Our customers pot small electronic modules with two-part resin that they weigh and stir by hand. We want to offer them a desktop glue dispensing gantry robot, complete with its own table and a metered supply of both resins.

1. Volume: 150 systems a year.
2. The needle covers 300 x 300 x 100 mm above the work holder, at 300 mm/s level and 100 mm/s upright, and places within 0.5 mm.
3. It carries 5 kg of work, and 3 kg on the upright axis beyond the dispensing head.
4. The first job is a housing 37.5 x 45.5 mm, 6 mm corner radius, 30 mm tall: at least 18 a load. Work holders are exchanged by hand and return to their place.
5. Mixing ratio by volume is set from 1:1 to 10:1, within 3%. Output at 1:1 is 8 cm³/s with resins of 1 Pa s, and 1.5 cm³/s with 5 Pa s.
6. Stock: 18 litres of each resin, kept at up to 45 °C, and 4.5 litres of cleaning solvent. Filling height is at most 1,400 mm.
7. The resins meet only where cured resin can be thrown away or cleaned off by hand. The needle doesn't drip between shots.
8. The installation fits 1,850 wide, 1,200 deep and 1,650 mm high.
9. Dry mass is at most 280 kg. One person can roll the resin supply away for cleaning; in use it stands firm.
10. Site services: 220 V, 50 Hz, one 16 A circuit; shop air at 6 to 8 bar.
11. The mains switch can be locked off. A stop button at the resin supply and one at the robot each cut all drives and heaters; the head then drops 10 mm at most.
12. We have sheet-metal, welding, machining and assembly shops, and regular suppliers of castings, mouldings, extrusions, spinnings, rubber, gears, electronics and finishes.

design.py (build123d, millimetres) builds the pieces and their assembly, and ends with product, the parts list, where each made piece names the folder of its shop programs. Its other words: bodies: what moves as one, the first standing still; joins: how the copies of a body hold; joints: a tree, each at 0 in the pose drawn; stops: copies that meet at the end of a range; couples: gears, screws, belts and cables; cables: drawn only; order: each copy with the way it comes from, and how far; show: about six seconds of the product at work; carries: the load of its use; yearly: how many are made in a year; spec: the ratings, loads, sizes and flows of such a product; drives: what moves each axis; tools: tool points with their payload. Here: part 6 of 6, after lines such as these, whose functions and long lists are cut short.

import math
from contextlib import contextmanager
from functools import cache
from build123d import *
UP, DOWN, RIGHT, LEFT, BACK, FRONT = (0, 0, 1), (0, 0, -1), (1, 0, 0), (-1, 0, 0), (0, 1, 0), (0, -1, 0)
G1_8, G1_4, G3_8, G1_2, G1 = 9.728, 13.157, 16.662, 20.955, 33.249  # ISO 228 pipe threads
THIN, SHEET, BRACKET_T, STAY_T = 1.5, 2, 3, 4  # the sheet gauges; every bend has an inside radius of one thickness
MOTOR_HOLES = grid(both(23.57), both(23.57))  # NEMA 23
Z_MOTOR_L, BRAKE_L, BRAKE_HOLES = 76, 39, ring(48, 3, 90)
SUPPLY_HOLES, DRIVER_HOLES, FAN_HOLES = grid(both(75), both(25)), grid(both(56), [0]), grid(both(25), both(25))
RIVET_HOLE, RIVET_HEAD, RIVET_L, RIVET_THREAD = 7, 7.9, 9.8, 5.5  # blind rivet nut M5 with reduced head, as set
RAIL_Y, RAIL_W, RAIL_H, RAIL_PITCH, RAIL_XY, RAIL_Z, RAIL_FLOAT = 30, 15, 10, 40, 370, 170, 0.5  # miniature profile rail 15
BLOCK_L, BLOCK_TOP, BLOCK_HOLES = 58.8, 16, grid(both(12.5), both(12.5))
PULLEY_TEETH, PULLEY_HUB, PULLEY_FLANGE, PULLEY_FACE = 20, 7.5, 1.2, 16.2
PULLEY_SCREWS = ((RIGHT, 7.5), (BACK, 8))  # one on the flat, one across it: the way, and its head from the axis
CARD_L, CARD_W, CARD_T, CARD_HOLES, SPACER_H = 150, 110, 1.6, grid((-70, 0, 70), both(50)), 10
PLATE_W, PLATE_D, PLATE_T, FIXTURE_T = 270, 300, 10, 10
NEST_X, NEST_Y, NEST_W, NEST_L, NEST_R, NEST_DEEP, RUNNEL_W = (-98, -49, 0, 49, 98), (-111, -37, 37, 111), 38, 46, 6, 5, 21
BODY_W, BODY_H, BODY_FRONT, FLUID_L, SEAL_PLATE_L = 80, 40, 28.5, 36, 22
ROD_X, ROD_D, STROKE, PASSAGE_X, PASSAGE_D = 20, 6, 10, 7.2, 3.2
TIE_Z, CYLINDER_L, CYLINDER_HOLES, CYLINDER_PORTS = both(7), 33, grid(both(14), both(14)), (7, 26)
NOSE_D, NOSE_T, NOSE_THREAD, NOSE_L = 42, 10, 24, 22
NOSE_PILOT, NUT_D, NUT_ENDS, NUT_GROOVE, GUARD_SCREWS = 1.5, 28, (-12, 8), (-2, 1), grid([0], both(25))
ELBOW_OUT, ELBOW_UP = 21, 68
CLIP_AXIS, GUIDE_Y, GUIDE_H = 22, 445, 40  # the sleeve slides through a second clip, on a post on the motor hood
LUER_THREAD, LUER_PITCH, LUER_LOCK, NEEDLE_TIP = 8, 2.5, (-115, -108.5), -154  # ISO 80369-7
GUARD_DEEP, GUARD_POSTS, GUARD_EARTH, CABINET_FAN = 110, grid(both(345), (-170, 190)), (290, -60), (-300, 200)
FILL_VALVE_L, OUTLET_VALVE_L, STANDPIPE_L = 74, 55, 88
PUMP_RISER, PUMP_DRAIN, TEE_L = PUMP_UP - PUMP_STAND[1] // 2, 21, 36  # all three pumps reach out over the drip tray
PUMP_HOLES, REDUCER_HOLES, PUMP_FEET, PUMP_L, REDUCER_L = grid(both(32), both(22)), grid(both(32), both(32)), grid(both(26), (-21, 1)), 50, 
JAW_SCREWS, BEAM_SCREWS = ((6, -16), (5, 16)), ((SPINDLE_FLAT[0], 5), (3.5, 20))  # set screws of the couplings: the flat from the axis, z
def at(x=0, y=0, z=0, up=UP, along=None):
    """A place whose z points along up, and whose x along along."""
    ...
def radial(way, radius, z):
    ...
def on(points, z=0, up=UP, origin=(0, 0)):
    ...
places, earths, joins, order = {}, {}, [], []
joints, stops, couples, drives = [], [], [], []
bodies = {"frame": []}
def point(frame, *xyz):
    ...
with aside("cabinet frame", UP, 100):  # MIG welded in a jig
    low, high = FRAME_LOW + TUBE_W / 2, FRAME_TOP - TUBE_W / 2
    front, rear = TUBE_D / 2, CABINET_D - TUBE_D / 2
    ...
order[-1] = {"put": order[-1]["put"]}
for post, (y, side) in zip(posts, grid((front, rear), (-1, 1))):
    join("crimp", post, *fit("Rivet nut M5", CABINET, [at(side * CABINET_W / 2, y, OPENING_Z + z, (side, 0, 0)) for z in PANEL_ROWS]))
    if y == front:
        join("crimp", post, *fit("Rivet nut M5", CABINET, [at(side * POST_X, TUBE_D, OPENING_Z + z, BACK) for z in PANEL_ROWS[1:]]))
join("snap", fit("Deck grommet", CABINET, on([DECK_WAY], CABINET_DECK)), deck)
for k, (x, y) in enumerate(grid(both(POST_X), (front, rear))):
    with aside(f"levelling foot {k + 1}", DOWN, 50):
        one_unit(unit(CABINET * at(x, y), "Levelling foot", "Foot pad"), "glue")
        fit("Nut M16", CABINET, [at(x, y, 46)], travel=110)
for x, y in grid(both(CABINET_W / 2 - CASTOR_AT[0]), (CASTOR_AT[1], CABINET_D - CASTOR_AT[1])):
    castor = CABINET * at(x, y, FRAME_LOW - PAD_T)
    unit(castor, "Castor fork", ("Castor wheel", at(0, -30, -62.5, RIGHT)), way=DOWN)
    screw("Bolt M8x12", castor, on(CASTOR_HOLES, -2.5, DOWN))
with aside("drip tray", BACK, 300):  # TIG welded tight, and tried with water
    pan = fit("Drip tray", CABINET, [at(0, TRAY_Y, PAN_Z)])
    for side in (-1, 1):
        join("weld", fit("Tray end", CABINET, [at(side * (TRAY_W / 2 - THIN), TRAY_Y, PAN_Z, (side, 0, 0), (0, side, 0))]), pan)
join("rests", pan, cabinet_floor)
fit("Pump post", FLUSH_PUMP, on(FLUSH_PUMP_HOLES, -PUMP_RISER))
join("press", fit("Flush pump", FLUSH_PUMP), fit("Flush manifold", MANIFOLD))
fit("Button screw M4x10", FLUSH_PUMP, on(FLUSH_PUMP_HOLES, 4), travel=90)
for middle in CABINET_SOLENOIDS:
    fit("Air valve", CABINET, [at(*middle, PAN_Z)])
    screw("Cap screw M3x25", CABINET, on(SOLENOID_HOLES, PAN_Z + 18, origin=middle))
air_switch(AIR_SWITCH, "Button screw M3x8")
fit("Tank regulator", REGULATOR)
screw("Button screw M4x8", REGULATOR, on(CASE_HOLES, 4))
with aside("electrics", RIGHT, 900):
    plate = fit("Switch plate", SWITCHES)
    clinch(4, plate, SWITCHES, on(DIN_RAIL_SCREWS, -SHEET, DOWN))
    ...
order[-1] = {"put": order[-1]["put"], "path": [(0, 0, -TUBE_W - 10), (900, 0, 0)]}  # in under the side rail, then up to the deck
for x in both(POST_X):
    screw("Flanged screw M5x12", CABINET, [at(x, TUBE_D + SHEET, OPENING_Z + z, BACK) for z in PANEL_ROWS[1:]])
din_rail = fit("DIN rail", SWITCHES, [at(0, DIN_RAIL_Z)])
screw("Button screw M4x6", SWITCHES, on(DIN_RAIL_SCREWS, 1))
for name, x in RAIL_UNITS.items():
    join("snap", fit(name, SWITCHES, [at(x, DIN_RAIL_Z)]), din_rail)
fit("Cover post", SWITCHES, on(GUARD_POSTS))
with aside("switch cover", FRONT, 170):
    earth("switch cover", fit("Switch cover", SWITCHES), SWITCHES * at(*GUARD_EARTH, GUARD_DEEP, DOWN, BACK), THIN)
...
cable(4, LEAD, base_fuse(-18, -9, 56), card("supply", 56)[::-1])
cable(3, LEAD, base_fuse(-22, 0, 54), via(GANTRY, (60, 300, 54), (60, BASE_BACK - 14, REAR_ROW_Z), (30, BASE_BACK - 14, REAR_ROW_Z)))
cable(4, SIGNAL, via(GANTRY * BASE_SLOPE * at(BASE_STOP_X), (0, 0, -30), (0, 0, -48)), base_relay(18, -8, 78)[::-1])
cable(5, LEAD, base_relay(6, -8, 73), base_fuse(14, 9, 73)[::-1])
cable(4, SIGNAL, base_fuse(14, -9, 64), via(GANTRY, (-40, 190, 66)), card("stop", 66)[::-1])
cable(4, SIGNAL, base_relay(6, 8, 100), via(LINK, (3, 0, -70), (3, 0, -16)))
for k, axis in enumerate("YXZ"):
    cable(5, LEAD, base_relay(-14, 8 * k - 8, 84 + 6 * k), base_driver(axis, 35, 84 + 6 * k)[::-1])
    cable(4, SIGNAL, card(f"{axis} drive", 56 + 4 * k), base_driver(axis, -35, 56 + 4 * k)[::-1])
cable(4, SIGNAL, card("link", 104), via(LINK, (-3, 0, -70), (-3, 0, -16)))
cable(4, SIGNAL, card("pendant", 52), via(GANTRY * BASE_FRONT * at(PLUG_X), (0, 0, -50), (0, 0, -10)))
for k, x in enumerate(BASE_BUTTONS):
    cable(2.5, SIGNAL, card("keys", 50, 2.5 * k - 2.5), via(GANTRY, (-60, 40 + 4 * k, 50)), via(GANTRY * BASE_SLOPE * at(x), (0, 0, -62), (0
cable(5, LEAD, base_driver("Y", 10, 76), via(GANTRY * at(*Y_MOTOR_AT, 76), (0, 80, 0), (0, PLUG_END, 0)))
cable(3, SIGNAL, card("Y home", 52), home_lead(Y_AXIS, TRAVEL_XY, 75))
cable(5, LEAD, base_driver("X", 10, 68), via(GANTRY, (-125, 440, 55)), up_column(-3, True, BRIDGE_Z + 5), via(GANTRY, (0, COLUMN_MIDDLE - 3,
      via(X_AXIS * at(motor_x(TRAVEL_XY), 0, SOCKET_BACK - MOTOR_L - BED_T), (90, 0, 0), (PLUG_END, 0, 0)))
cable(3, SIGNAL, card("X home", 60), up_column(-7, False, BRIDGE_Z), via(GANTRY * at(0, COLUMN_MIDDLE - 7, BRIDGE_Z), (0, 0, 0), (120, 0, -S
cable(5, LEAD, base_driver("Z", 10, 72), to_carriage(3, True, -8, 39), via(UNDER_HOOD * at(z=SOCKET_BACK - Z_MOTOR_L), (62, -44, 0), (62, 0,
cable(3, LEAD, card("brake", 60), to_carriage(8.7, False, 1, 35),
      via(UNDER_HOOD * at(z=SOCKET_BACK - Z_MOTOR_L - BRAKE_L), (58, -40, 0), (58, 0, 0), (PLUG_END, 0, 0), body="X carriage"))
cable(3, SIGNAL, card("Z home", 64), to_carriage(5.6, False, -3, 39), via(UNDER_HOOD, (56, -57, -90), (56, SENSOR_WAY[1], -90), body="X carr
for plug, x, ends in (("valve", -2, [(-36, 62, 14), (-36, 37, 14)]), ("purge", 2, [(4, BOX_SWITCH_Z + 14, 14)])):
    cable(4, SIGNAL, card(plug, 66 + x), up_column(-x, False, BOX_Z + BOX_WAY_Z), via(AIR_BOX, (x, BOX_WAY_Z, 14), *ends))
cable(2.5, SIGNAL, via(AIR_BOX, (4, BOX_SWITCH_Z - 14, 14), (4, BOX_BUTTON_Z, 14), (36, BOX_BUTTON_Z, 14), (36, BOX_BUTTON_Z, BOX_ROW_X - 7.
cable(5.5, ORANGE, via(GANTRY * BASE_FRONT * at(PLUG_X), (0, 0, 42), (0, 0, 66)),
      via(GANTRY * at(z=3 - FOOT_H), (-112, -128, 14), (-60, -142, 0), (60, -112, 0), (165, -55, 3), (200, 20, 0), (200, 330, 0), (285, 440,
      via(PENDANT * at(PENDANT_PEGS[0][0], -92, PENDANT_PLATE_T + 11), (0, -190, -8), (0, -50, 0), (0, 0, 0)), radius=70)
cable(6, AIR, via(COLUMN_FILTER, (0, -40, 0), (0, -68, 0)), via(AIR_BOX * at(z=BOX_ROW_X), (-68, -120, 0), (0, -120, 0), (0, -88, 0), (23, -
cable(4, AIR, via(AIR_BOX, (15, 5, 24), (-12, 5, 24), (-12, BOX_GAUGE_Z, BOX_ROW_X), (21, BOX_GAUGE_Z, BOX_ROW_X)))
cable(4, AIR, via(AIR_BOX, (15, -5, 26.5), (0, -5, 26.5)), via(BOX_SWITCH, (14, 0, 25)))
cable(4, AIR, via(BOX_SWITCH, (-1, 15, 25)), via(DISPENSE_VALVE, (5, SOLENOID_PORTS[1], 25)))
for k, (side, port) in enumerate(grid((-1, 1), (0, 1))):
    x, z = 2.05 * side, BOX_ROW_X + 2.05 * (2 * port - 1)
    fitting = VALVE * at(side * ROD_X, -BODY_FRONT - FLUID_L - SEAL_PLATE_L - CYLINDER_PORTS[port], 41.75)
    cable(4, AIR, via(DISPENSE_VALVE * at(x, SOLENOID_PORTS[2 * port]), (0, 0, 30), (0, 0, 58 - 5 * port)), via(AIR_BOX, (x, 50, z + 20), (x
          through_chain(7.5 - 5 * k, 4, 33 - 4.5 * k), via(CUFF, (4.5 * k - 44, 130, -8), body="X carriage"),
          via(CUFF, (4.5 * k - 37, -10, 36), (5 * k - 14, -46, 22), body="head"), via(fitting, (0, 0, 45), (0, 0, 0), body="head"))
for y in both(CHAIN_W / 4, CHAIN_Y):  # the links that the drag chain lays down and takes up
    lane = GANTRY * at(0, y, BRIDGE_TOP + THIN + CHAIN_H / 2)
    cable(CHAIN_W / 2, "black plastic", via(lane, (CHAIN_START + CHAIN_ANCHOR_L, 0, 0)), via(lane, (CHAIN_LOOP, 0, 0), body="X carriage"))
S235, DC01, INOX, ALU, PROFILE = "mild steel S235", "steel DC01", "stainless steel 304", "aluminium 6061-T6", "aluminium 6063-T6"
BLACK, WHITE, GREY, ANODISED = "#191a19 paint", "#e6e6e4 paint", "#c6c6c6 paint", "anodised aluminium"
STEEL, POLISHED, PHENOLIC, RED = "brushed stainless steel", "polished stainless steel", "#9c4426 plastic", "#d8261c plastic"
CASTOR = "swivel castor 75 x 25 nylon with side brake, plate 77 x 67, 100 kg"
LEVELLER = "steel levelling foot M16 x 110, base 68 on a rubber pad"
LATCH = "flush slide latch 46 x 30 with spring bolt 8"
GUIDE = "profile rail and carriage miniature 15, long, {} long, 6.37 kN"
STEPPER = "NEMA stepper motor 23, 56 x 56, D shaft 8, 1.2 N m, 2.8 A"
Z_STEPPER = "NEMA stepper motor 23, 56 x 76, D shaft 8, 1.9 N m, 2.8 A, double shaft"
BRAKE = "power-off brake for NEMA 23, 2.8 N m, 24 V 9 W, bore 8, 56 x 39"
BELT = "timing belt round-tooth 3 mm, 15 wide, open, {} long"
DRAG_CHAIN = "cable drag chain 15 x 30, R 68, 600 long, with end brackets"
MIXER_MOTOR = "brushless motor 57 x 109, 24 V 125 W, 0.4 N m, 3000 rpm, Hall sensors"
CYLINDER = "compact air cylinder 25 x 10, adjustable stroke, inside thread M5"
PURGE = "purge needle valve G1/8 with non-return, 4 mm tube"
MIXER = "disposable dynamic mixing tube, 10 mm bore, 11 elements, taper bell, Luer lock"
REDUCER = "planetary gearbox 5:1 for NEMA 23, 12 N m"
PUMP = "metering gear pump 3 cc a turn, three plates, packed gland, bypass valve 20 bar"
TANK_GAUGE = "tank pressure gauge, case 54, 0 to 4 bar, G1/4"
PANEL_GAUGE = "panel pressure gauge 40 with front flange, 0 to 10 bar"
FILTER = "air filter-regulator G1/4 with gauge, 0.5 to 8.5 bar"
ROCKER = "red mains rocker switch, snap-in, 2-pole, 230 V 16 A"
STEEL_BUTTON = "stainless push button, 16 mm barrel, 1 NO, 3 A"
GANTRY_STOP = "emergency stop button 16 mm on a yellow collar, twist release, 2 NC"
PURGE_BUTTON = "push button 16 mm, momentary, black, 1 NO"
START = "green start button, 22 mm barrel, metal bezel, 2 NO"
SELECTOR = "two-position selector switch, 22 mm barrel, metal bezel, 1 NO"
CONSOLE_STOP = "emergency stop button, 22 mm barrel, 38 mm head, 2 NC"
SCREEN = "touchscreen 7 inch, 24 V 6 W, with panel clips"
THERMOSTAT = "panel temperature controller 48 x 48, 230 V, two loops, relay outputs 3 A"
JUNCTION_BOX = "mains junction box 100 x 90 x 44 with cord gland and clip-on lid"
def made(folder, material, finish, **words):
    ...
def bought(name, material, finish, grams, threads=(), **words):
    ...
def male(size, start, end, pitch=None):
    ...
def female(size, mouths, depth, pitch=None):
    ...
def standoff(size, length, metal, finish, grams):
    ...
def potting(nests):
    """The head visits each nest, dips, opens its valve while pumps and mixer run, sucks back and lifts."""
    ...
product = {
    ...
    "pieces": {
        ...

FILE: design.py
        "Valve rod": made("valve_rod", "stainless steel 420", "ground steel"),
        "Motor stand": made("motor_stand", ALU, "black anodised aluminium"),
        "Mixer spindle": made("mixer_spindle", "stainless steel 420", "ground steel"),
        "Mixer nose": made("mixer_nose", ALU, "black anodised aluminium", threads=[male(NOSE_THREAD, -NOSE_T - 3, -NOSE_L)]),
        "Coupling guard": made("coupling_guard", "PET", "clear"),
        "Mixer nut": made("mixer_nut", ALU, "black anodised aluminium", threads=female(NOSE_THREAD, [at(z=NUT_ENDS[1])], NUT_ENDS[1] - NUT_GROOVE[1])),
        "Air box": made("air_box", DC01, GREY),
        "Air box lid": made("air_box_lid", DC01, GREY),
        "Filter bracket": made("filter_bracket", S235, BLACK),
        "Pendant plate": made("pendant_plate", "phenolic laminate", PHENOLIC),
        "Lead hook": made("lead_hook", INOX, STEEL),
        "Wood screw 4.8x13": {"bought": "TAPPING 4.8x13"},
        "Set screw M4x4": {"bought": "ISO4026 M4x4"},
        "Washer M4": {"bought": "ISO7089 M4"},
        "Nut M16": {"bought": "ISO4032 M16"},
        "Clinch nut M5": {"bought": "CLINCH M5"},
        "Clinch nut M6": {"bought": "CLINCH M6"},
        "Rivet nut M5": bought("small-head countersunk rivet nut M5, 9.8 long as set", "steel", "zinc steel", 1.6, female(5, [at(z=RIVET_THREAD - RIVET_L)], RIVET_THREAD)),
        "Dowel 4x10": {"bought": "ISO2338 4x10"},
        "Dowel 5x14": {"bought": "ISO2338 5x14"},
        "Dowel 6x14": {"bought": "ISO2338 6x14"},
        "E-clip": {"bought": "DIN6799 4"},
        "Idler bearing outer": {"bought": "BEARING 686"},
        "Idler bearing inner": {"bought": "BEARING 686"},
        "Spindle bearing outer": {"bought": "BEARING 624"},
        "Spindle bearing inner": {"bought": "BEARING 624"},
        "Spindle bush": bought("sintered bronze bush 4 x 8 x 8", "bronze", "bronze", 2),
        "Spindle seal": bought("spring-energised PTFE rotary lip seal 4 x 8 x 3, 50 bar at 1 m/s", "PTFE", "black plastic", 0.3),
        "Rod seal": bought("spring-energised PTFE rod lip seal 6 x 12 x 4, 200 bar", "PTFE", "black plastic", 0.7),
        "Back-up ring": bought("back-up ring 6 x 12 x 1.5, glass-filled PTFE", "PTFE", "white plastic", 0.3),
        "Rod bush": bought("sintered bronze bush 6 x 8 x 5", "bronze", "bronze", 0.8),
        "Port O-ring": {"bought": "ORING 13x1.5", "material": "rubber EPDM"},
        "Nose O-ring": {"bought": "ORING 3.5x1", "material": "rubber EPDM"},
        "Clinch nut M3": {"bought": "CLINCH M3"},
        "Clinch nut M4": {"bought": "CLINCH M4"},
        "Stud M4": {"bought": "STUD M4x10"},
        "Stud M5": {"bought": "STUD M5x10"},
        "Lock nut M4": {"bought": "ISO10511 M4"},
        "Nut M3": {"bought": "ISO4032 M3"},
        "Weld nut M16": bought("hexagon weld nut DIN 929 M16, bare", "steel", BLACK, 29, female(16, [at(z=13)], 13)),
        "Sensor bush": bought("rubber cable sleeve for a 5.5 mm hole", "rubber", "black rubber", 0.2),
        "Box bush": bought("rubber cable sleeve for an 11 mm hole", "rubber", "black rubber", 0.3),
        "Bridge bush": bought("rubber cable sleeve for a 22 mm hole", "rubber", "black rubber", 0.5),
        "Base bush": bought("rubber cable sleeve for a 24 mm hole", "rubber", "black rubber", 1.5),
        "Column liner": bought("rubber edge liner for a 24 mm hole", "rubber", "black rubber", 0.4),
        "Deck grommet": bought("grommet for a 30 mm hole, 3 mm panel", "rubber", "black rubber", 3),
        "Leg plug": bought("ribbed insert for tube 60 x 60 x 2", "HDPE", "#e6e6e4 plastic", 20),
        "Stand plug": bought("ribbed insert for tube 120 x 80 x 6", "HDPE", "black plastic", 60),
        "Suction hose": bought("suction hose 16 x 22, fabric ply, 95 long", "rubber EPDM", "black rubber", 30),
        "Hose clip": bought("worm-drive hose clip 16 to 25", "stainless steel", STEEL, 13),
        "Air switch": bought("air pressure switch 4 bar, 24 V, with push-in tee", "PBT", "grey plastic", 50),
        "Fuse block": bought("blade fuse holder, two ways, with 2 A fuses", "PA6", "black plastic", 35),
        "Earth terminals": bought("rail earth terminal block, 10 ways", "PA6", EARTH, 100),
        "Card spacer": standoff(3, SPACER_H, "brass", "brass", 2),
        "Guide post": bought("hexagon standoff M5 x 40, female-female", "steel", "zinc steel", 24, female(5, [at(z=GUIDE_H), at(up=DOWN)], 10)),
        "Pump post": standoff(4, PUMP_RISER, "steel", "zinc steel", 8),
        "Cover post": standoff(5, GUARD_DEEP, "steel", "zinc steel", 47),
        "Stand spacer": bought("spacer sleeve 6.6 x 16 x 25", "steel", "zinc steel", 33),
        "Earth tag": bought("ring terminal M4, protective earth", "copper", "tin", 1),
        "Panel nut M16": bought("panel nut M16 x 1", "brass", "nickel", 3, female(16, [at(z=3)], 3, 1)),
        "Panel nut M22": bought("panel ring nut M22 x 1.5", "PA6", "black plastic", 2, female(22, [at(z=6)], 6)),
        "Filter nut": bought("bracket ring nut M30 x 1.5", "PA6", "black plastic", 3, female(30, [at(z=7)], 7)),
        "Regulator nut": bought("panel ring nut M30 x 1.5", "PA6", "#b8261c plastic", 3, female(30, [at(z=7)], 7)),
        "Cord gland": bought("cable gland M16 x 1.5 with cord grip", "PA6", "black plastic", 6, [male(16, 0, -8, 1.5)]),
        "Gland nut": bought("gland lock nut M16 x 1.5", "PA6", "black plastic", 1.3, female(16, [at(z=5)], 5, 1.5)),
        "Cord connector": bought("moulded IEC connector C13 of the mains cord, 10 A", "PVC", "black plastic", 25),
        "Conduit nut": bought("conduit lock nut M32 x 1.5", "PA6", CONDUIT, 4, female(32, [at(z=6)], 6)),
        "Conduit gland": bought("straight conduit gland M32", "PA6", CONDUIT, 20, [male(32, 0, -11)]),
        "Conduit clip": bought("conduit clip 24, gripping, one screw", "PA6", CONDUIT, 8),
        "Conduit guide": bought("conduit clip 26, sliding, one screw", "PA6", CONDUIT, 7),
        "Wall grommet": bought("grommet for a 14 mm hole, 2 mm panel", "rubber", "black rubber", 1),
        "Entry grommet": bought("oblong grommet for a 160 x 14 slot, 2 mm panel", "rubber", "black rubber", 10),
        "Box grommet": bought("grommet for a 14 mm hole, 1.5 mm panel", "rubber", "black rubber", 1),
        "Keyhole stud": bought("keyhole hanger stud M4", "steel", "zinc steel", 2, [male(4, 0, -12)]),
        "Lid pull": bought("snap-in finger pull 30 x 50", "ABS", "#c6c6c6 plastic", 6),
        "Lid knob": bought("stainless mushroom knob 25 x 16, M4 stud", "stainless steel", POLISHED, 30, [male(4, 0, -8)]),
        "Door catch": bought(LATCH, "ABS", "#dcdcd8 plastic", 18),
        "Door bolt": bought(LATCH, "zinc", "#b4b4b0 paint", 17),
        "Door stop": bought("rubber buffer 15 x 15, M5 stud", "rubber", "black rubber", 6, [male(5, 0, -9.5)]),
        "Levelling foot": bought(LEVELLER, "steel", "zinc steel", 370, [male(16, 38, 150)]),
        "Foot pad": bought(LEVELLER, "rubber", "#c8904a rubber", 13),
        "Gantry foot": bought("machine foot 34 x 20, steel cup on rubber, M6 stud", "steel", "chrome", 40, [male(6, 0, 10)]),
        "Castor fork": bought(CASTOR, "steel", "zinc steel", 300),
        "Castor wheel": bought(CASTOR, "PA6", "#d9d6bc plastic", 110),
        "Rail": bought(GUIDE.format(RAIL_XY), "bearing steel", "ground steel", 392),
        "Guide block": bought(GUIDE.format(RAIL_XY), "bearing steel", "ground steel", 92, female(3, on(BLOCK_HOLES, BLOCK_TOP), 4)),
        "Z rail": bought(GUIDE.format(RAIL_Z), "bearing steel", "ground steel", 180),
        "Z guide block": bought(GUIDE.format(RAIL_Z), "bearing steel", "ground steel", 92, female(3, on(BLOCK_HOLES, BLOCK_TOP), 4)),
        "Buffer": bought("rubber buffer 15 x 10, 70 Shore A, M4 stud", "rubber", "black rubber", 4, [male(4, 0, -6)]),
        "Home switch": bought("slotted photoelectric switch, 24 V, NPN", "PBT", "black plastic", 4),
        "Stepper motor": bought(STEPPER, "steel", "black paint", 660),
        "Stepper rotor": bought(STEPPER, "steel", "ground steel", 40),
        "Z motor": bought(Z_STEPPER, "steel", "black paint", 1000, female(3, [at(z=-Z_MOTOR_L, up=DOWN) * spot for spot in on(BRAKE_HOLES)], 7)),
        "Z rotor": bought(Z_STEPPER, "steel", "ground steel", 48),
        "Brake": bought(BRAKE, "steel", "zinc steel", 450),
        "Brake disc": bought(BRAKE, "steel", "blackened steel", 25),
        "Pulley": bought("timing pulley HTD 3M, 20 teeth, 15 mm belt, bore 8", "aluminium 6061", "aluminium", 14, female(4, [radial(way, 8, PULLEY_HUB / 2) for way, _ in PULLEY_SCREWS], 4)),
        "Idler roller": bought("toothed idler pulley HTD 3M, 20 teeth, 15 mm belt, bored for two 686 bearings", "aluminium 6061", "aluminium", 8),
        "X belt": bought(BELT.format(840), "rubber", "black rubber", 27, flexible=True),
        "Y belt": bought(BELT.format(840), "rubber", "black rubber", 27, flexible=True),
        "Z belt": bought(BELT.format(510), "rubber", "black rubber", 16, flexible=True),
        "Chain anchor": bought(DRAG_CHAIN, "PA6", "black plastic", 45),
        "Drag chain": bought(DRAG_CHAIN, "PA6", "black plastic", 115),
        "Mixer motor": bought(MIXER_MOTOR, "steel", "black paint", 1150),
        "Mixer rotor": bought(MIXER_MOTOR, "steel", "ground steel", 48),
        "Beam coupling": bought("beam coupling 19 x 25, bores 5 and 8", "aluminium 7075", "aluminium", 14, female(4, [at(9.5, 0, z, RIGHT) for _, z in BEAM_SCREWS], 7.5)),
        "Air cylinder": bought(CYLINDER, "aluminium 6063", "aluminium", 105, female(5, [at(0, 19.75, z, BACK) for z in CYLINDER_PORTS], 5)),
        "Piston": bought(CYLINDER, "steel", "ground steel", 22, female(5, [at(z=-5, up=DOWN)], 9)),
        "Cylinder fitting": bought("push-in fitting M5, 4 mm tube", "brass", "nickel", 6, [male(5, 0, -4)]),
        "Air fitting": bought("push-in fitting G1/4, 6 mm tube", "PBT", "black plastic", 14, [male(G1_4, 0, -8)]),
        "Hose elbow": bought("swivel hose elbow G1/4 for 9 mm PTFE hose", "brass", "brass", 85, [male(G1_4, 0, -7)]),
        "Purge valve": bought(PURGE, "brass", "nickel", 55, [male(G1_8, 0, -7)]),
        "Purge knob": bought(PURGE, "PA6", "black plastic", 12),
        "Mixing tube": bought(MIXER, "PP", "clear", 6, female(LUER_THREAD, [at(z=LUER_LOCK[0], up=DOWN)], 5.5, LUER_PITCH)),
        "Mixing element": bought(MIXER, "acetal", "#c8486a plastic", 2),
        "Needle": bought("dispensing needle 11 G, Luer-lock hub", "PP", "#d5d5d5 plastic", 1.5, [male(LUER_THREAD, *LUER_LOCK, LUER_PITCH)]),
        "Reducer": bought(REDUCER, "steel", "aluminium", 720, female(4, on(MOTOR_HOLES, -REDUCER_L, DOWN), 8)),
        "Planet carrier": bought(REDUCER, "steel", "ground steel", 170),
        "Sun gear": bought(REDUCER, "steel", "ground steel", 27),
        "Jaw coupling": bought("jaw coupling 30 x 44, bores 12 and 14", "aluminium 7075", "aluminium", 65, female(4, [at(15, 0, z, RIGHT) for _, z in JAW_SCREWS], 9)),

        "Gear pump": bought(PUMP, "stainless steel", "ground steel", 1650, female(G3_8, [at(0, 30, PUMP_L / 2, BACK)], 12) + female(G1_4, [at(0, -15, PUMP_L)], 11)),
        "Pump shaft": bought(PUMP, "stainless steel", "ground steel", 58),
        "Suction tail": bought("hose tail G3/8, 16 mm", "stainless steel", STEEL, 45, [male(G3_8, 0, -10)]),
        "Check valve": bought("non-return valve G1/4 with 9 mm hose union", "stainless steel", STEEL, 85, [male(G1_4, 0, -9)]),
        "Pressure switch": bought("resin pressure switch on a G1/4 tee, 0 to 25 bar, two set points, 24 V, M12 plug", "stainless steel", STEEL, 190, [male(G1_4, 0, -9)] + female(G1_4, [at(z=TEE_L)], 11)),
        "Relief valve": bought("safety valve G1/4, 2 bar", "brass", "brass", 45, [male(G1_4, 0, -8)]),
        "Outlet valve": bought("stainless ball valve G1/2, tee handle", "stainless steel", STEEL, 190, female(G1_2, [at(z=OUTLET_VALVE_L), at(up=DOWN)], 13)),
        "Fill valve": bought("stainless ball valve G1, tee handle", "stainless steel", POLISHED, 480, female(G1, [at(z=FILL_VALVE_L), at(up=DOWN)], 17)),
        "Strainer": bought("Y strainer G1/2 with hose tail", "stainless steel", STEEL, 260, [male(G1_2, 0, -12)]),
        "Hose union": bought("hose union G1/2, 6 mm tube", "stainless steel", STEEL, 60, [male(G1_2, 0, -12)]),
        "Standpipe": bought("gauge extension G1/4 x 88", "stainless steel", STEEL, 130, [male(G1_4, 0, -8)] + female(G1_4, [at(z=STANDPIPE_L)], 13)),
        "Float switch": bought("float level switch G1/2, stem 300, 24 V", "stainless steel", STEEL, 160, [male(G1_2, 0, -8)]),
        "Heater band": bought("drum heater band 230 V 500 W with spring clip, sensor and thermal fuse", "silicone", "#b5482a rubber", 260),
        "Tank gauge": bought(TANK_GAUGE, "steel", "black paint", 90, [male(G1_4, 0, -11)]),
        "Tank dial": bought(TANK_GAUGE, "aluminium", "white paint", 5),
        "Panel gauge": bought(PANEL_GAUGE, "steel", "black paint", 80),
        "Panel dial": bought(PANEL_GAUGE, "aluminium", "white paint", 4),
        "Panel regulator": bought("panel air regulator, 0.5 to 8 bar, push-in ports", "aluminium", "black plastic", 150, [male(30, -THIN, 8)]),
        "Filter body": bought(FILTER, "aluminium", "aluminium", 170, [male(30, 25, 36)] + female(G1_4, [at(0, -20, 0, FRONT), at(0, 20, 0, BACK)], 10)),
        "Filter knob": bought(FILTER, "acetal", "black plastic", 15),
        "Filter bowl": bought(FILTER, "PC", "#cfd3b4 plastic", 25),
        "Filter gauge": bought(FILTER, "steel", "black paint", 45),
        "Filter dial": bought(FILTER, "aluminium", "white paint", 3),
        "Solenoid valve": bought("solenoid valve 5/2, 24 V 2.5 W, with push-in elbows", "aluminium", "aluminium", 130),
        "Air valve": bought("direct-acting solenoid valve 3/2, normally closed, 0 to 8 bar, 24 V 4.8 W, with push-in tee and elbow", "aluminium", "aluminium", 140),
        "Tank regulator": bought("air regulator 0.2 to 2 bar with foot and non-return valve, push-in ports", "aluminium", "black plastic", 160),
        "Flush pump": bought("solvent diaphragm pump 24 V 20 W, 6 bar, PTFE diaphragm", "PP", "black plastic", 520),
        "Flush manifold": bought("push-in manifold, two inlets with non-return valves, two 4 mm outlets, EPDM seals", "PP", "white plastic", 15),
        "Power supply": bought("enclosed power supply 24 V 350 W, 14.6 A, 215 x 115 x 30", "aluminium", "aluminium", 760, female(4, on(SUPPLY_HOLES, 0, DOWN), 5)),
        "Motor supply": bought("enclosed power supply 24 V 600 W, 25 A, 225 x 124 x 41", "aluminium", "aluminium", 950, female(4, on(SUPPLY_HOLES, 0, DOWN), 5)),
        "Stepper driver": bought("stepper driver 20 to 50 V, 4.2 A", "aluminium", "black paint", 280),
        "Mixer driver": bought("brushless motor driver 24 V, 15 A peak", "aluminium", "black paint", 280),
        "Stop relay": bought("force-guided relay, 24 V coil, 2 x 16 A", "PA6", "#2b4f9e plastic", 70),
        "DIN rail": bought("top-hat rail 35 x 7.5, 600 long", "steel", "zinc steel", 200),
        "Mains terminals": bought("rail terminal block, 10 ways, 230 V 24 A", "PA6", "grey plastic", 90),
        "Signal terminals": bought("rail terminal block, 14 ways, 24 V, with a 4 A fuse and a slow 2.5 A fuse", "PA6", "grey plastic", 110),
        "Breaker": bought("residual-current circuit breaker C16, 30 mA, 2-pole, 230 V", "PA6", "white plastic", 220),
        "Isolator": bought("rotary mains isolator switch, 2-pole, 230 V 20 A, 22 mm fixing, shrouded terminals", "PA6", "black plastic", 110, [male(22, -SHEET, 8)]),
        "Isolator handle": bought("padlockable handle 48 for a 6 mm square shaft", "PA6", RED, 25),
        "Contactor": bought("contactor 32 A DC-1, 24 V coil, mirror contact", "PA6", "grey plastic", 380),
        "Heater contactor": bought("modular contactor, 2-pole, 230 V 20 A, 24 V coil", "PA6", "white plastic", 130),
        "Pump relay": bought("rail relay 24 V, 1 NO, 16 A, with freewheel diode", "PA6", "#2b4f9e plastic", 60),
        "Safety relay": bought("emergency stop relay 24 V, manual reset", "PA6", "yellow plastic", 180),
        "PLC": bought("PLC 24 V, 16 inputs, 14 transistor outputs in two groups, two pulse trains", "PC-ABS", "grey plastic", 520),
        "Fan": bought("axial fan 60 x 60 x 25, 24 V 2 W, 38 m3/h", "PBT", "black plastic", 60),
        "Mains inlet": bought("IEC appliance inlet C14, 10 A, with fuse, screwed", "PA6", "black plastic", 18),
        "Link socket": bought("GX16 keyed socket with its plug, 10 pins", "zinc", "nickel", 30, [male(16, 0, -14, 1)]),
        "Mains switch": bought(ROCKER, "PA6", "black plastic", 11),
        "Rocker": bought(ROCKER, "PC", "#9c1428 plastic", 4),
        "Steel button": bought(STEEL_BUTTON, "stainless steel", STEEL, 14, [male(16, 0, -14, 1)]),
        "Steel button cap": bought(STEEL_BUTTON, "stainless steel", STEEL, 2),
        "Gantry stop": bought(GANTRY_STOP, "PA6", "#e6cf1e plastic", 16, [male(16, 0, -14, 1)]),
        "Gantry stop head": bought(GANTRY_STOP, "PA6", RED, 8),
        "Purge button": bought(PURGE_BUTTON, "PA6", "black plastic", 9, [male(16, 0, -14, 1)]),
        "Purge button cap": bought(PURGE_BUTTON, "PA6", "black plastic", 2),
        "Start button": bought(START, "zinc", "chrome", 45, [male(22, 0, -14)]),
        "Start cap": bought(START, "PA6", "#0f9a58 plastic", 3),
        "Selector": bought(SELECTOR, "zinc", "chrome", 45, [male(22, 0, -14)]),
        "Selector grip": bought(SELECTOR, "PA6", "black plastic", 4),
        "Console stop": bought(CONSOLE_STOP, "PA6", RED, 45, [male(22, 0, -14)]),
        "Console stop head": bought(CONSOLE_STOP, "PA6", RED, 14),
        "Alarm lamp": bought("flashing buzzer 22 mm, LED, 24 V", "PC", "#7e1512 plastic", 22, [male(22, 0, -14)]),
        "Touchscreen": bought(SCREEN, "PC-ABS", "#454648 plastic", 700),
        "Screen glass": bought(SCREEN, "PET", "#74777c plastic", 60),
        "Thermostat": bought(THERMOSTAT, "PC-ABS", "black plastic", 130),
        "Thermostat window": bought(THERMOSTAT, "PC", "#55504a plastic", 2),
        "Pendant socket": bought("D-sub 9 panel socket", "steel", "nickel", 7),
        "Pendant plug": bought("D-sub 9 moulded plug of the pendant lead", "PVC", ORANGE, 22),
        "Pendant": bought("teach pendant with display and keys, 24 V, RS-485", "ABS", "#7a4a42 plastic", 330),
        "Junction box": bought(JUNCTION_BOX, "ABS V0", "#bdbcb0 plastic", 95),
        "Junction lid": bought(JUNCTION_BOX, "ABS V0", "#bdbcb0 plastic", 40),
        "Bolt M6x12": {"bought": "ISO4017 M6x12"},
        "Bolt M6x35": {"bought": "ISO4017 M6x35"},
        "Bolt M8x12": {"bought": "ISO4017 M8x12"},
        "Bolt M8x20": {"bought": "ISO4017 M8x20"},
        "Button screw M3x6": {"bought": "ISO7380 M3x6"},
        "Button screw M3x8": {"bought": "ISO7380 M3x8"},
        "Button screw M3x10": {"bought": "ISO7380 M3x10"},
        "Button screw M4x6": {"bought": "ISO7380 M4x6"},
        "Button screw M4x8": {"bought": "ISO7380 M4x8"},
        "Button screw M4x10": {"bought": "ISO7380 M4x10"},
        "Button screw M4x12": {"bought": "ISO7380 M4x12"},
        "Button screw M4x16": {"bought": "ISO7380 M4x16"},
        "Button screw M4x35": {"bought": "ISO7380 M4x35"},
        "Button screw M5x6": {"bought": "ISO7380 M5x6"},
        "Button screw M5x8": {"bought": "ISO7380 M5x8"},
        "Button screw M5x10": {"bought": "ISO7380 M5x10"},
        "Flanged screw M5x12": bought("flanged button screw ISO 7380-2 M5 x 12", "steel", "zinc steel", 3, [male(5, 0, -12)]),
        "Cap screw M3x10": {"bought": "ISO4762 M3x10"},
        "Cap screw M3x12": {"bought": "ISO4762 M3x12"},
        "Cap screw M3x25": {"bought": "ISO4762 M3x25"},
        "Cap screw M3x45": {"bought": "ISO4762 M3x45"},
        "Cap screw M4x10": {"bought": "ISO4762 M4x10"},
        "Cap screw M4x12": {"bought": "ISO4762 M4x12"},
        "Cap screw M4x20": {"bought": "ISO4762 M4x20"},
        "Cap screw M4x35": {"bought": "ISO4762 M4x35"},
        "Cap screw M4x70": {"bought": "ISO4762 M4x70"},
        "Cap screw M5x16": {"bought": "ISO4762 M5x16"},
        "Cap screw M5x60": {"bought": "ISO4762 M5x60"},
        "Cap screw M6x12": {"bought": "ISO4762 M6x12"},
        "Cap screw M6x60": {"bought": "ISO4762 M6x60"},
        "Sunk screw M3x12": {"bought": "ISO10642 M3x12"},
        "Sunk screw M4x12": {"bought": "ISO10642 M4x12"},
        "Sunk screw M5x16": {"bought": "ISO10642 M5x16"},
        "Hand screw M5x12": bought("knurled hand screw M5 x 12, head 12 x 7", "stainless steel", STEEL, 8, [male(5, 0, -12)]),
    },
    "bodies": bodies,
    "joins": joins,
    "joints": sorted(joints, key=lambda joint: ("frame", "X carriage", "head", "door", "rear door").index(joint["on"])),
    "stops": stops,
    "couples": couples,
    "drives": drives,
    "tools": [{"on": "Needle-1", "at": point(TIP, 0, 0, NEEDLE_TIP), "payload_kg": 3},
              {"on": "Fixture-1", "at": point(WORK, 0, 0, PLATE_T + FIXTURE_T), "payload_kg": 5}],
    # Supply rails
    #   220 V, 16 A   junction box, padlockable 2-pole isolator behind the console, C16 breaker with 30 mA trip, mains terminals (3 x 1.5 mm2); from these the
    #                 two cabinet supplies, the gantry's cord to its fused inlet and rocker switch, and through the heater contactor the thermostat, with
    #                 a loop for each 500 W heater. All of it lies behind screwed covers.
    #   Earth         a stud each on frame, switch plate, its cover, both doors, both walls, console and all three tanks, and on the gantry's floor, drawer, rear and cover.
    #   24 V, 25 A    motor supply, through the 32 A contactor, on 2.5 mm2: mixer driver (13 A at 0.8 N m), pump drivers (2.8 A each), and the 2.5 A fuse in the
    #                 signal terminals: 20.3 A at most. The fuse feeds the flush pump (0.9 A), and the PLC's second output group with the three air valves and
    #                 the coils of pump relay and heater contactor (0.8 A).
    #   24 V, 4 A     left cabinet supply, through the 4 A fuse in the signal terminals: PLC, safety relay, screen, fan and sensors, 1.5 A in all.
    #   24 V, 14.6 A  gantry supply: through one pole of the stop relay the three axis drivers (2.8 A each), on 1.5 mm2. One 2 A fuse feeds the card and the fan;
    #                 the other, on the relay's second pole and so apart from the drivers' capacitors, feeds the brake and the dispense valve.
    #   5 V, 0.5 A    converter on the motion card: controller, RS-485 and the drivers' inputs. Its LED is for service, with the drawer out.
    # Motors and brake, each on a keyed plug
    #   X, Y, Z       one 4.2 A stepper driver each, set to 2.8 A, with step, direction and alarm at the card; 4 x 0.5 mm2: Y in the base, X up the left column and
    #                 along the bridge, Z on through the drag chain.
    #   pumps A, B    one 4.2 A stepper driver each on the PLC's pulse trains; 4 x 0.75 mm2 through the switch plate.
    #   mixer         15 A brushless driver on a PLC output; phases and Hall sensors run in the grey sleeve.
    #   flush pump    16 A pump relay on a PLC output.
    #   rods A, B     5/2 solenoid valve in the air box on card output "valve"; four 4 mm tubes through the drag chain.
    # Sensors and buttons
    #   The three home switches, three keys, pendant, purge button and the air box's pressure switch plug into the card; floats, the cabinet's air switch, both
    #   resin pressure switches, start, selector and buzzer go to the PLC. A shot stops with an alarm if either air is under 4 bar, or either resin stays under
    #   1 bar or passes 18 (the bypass opens at 20). The heaters are off with the selector off or a float low.
    #   The link cable carries dispense, ready and fault, the stop relay's coil, and one closed loop through both stop buttons. Either drops the safety relay, the
    #   contactor and the stop relay: all seven motors and both heaters lose power, the brake closes, the rods and the purge shut, and the tanks vent.
    #   The start button's second contact resets it.
    "cables": cables,
    "order": order,
    "show": list(potting([(NEST_X[0], NEST_Y[-1]), (NEST_X[-1], NEST_Y[0])])),
    "carries": [{"on": ["Fixture-1"], "newtons": 50}],
    "spec": {"grams": 220000, "volts": 220, "watts": 2200, "hot": {"Heater band-1": 80, "Heater band-2": 80, "Mixing tube-1": 45},
             "loads": [{"in": "Tank shell-1", "bar": 2}],
             "flows": [{"of": "epoxy resin", "bar": 9, "in": point(VALVE, side * (BODY_W / 2 + ELBOW_OUT), -BODY_FRONT - FLUID_L / 2, ELBOW_UP - 2),
                        "out": point(TIP, 0, 0, NEEDLE_TIP + 1), "open": {spool: STROKE}, "shut": {spool: 0}, "bore": 1} for spool, side in (("rod A", -1), ("rod B", 1))]},
}
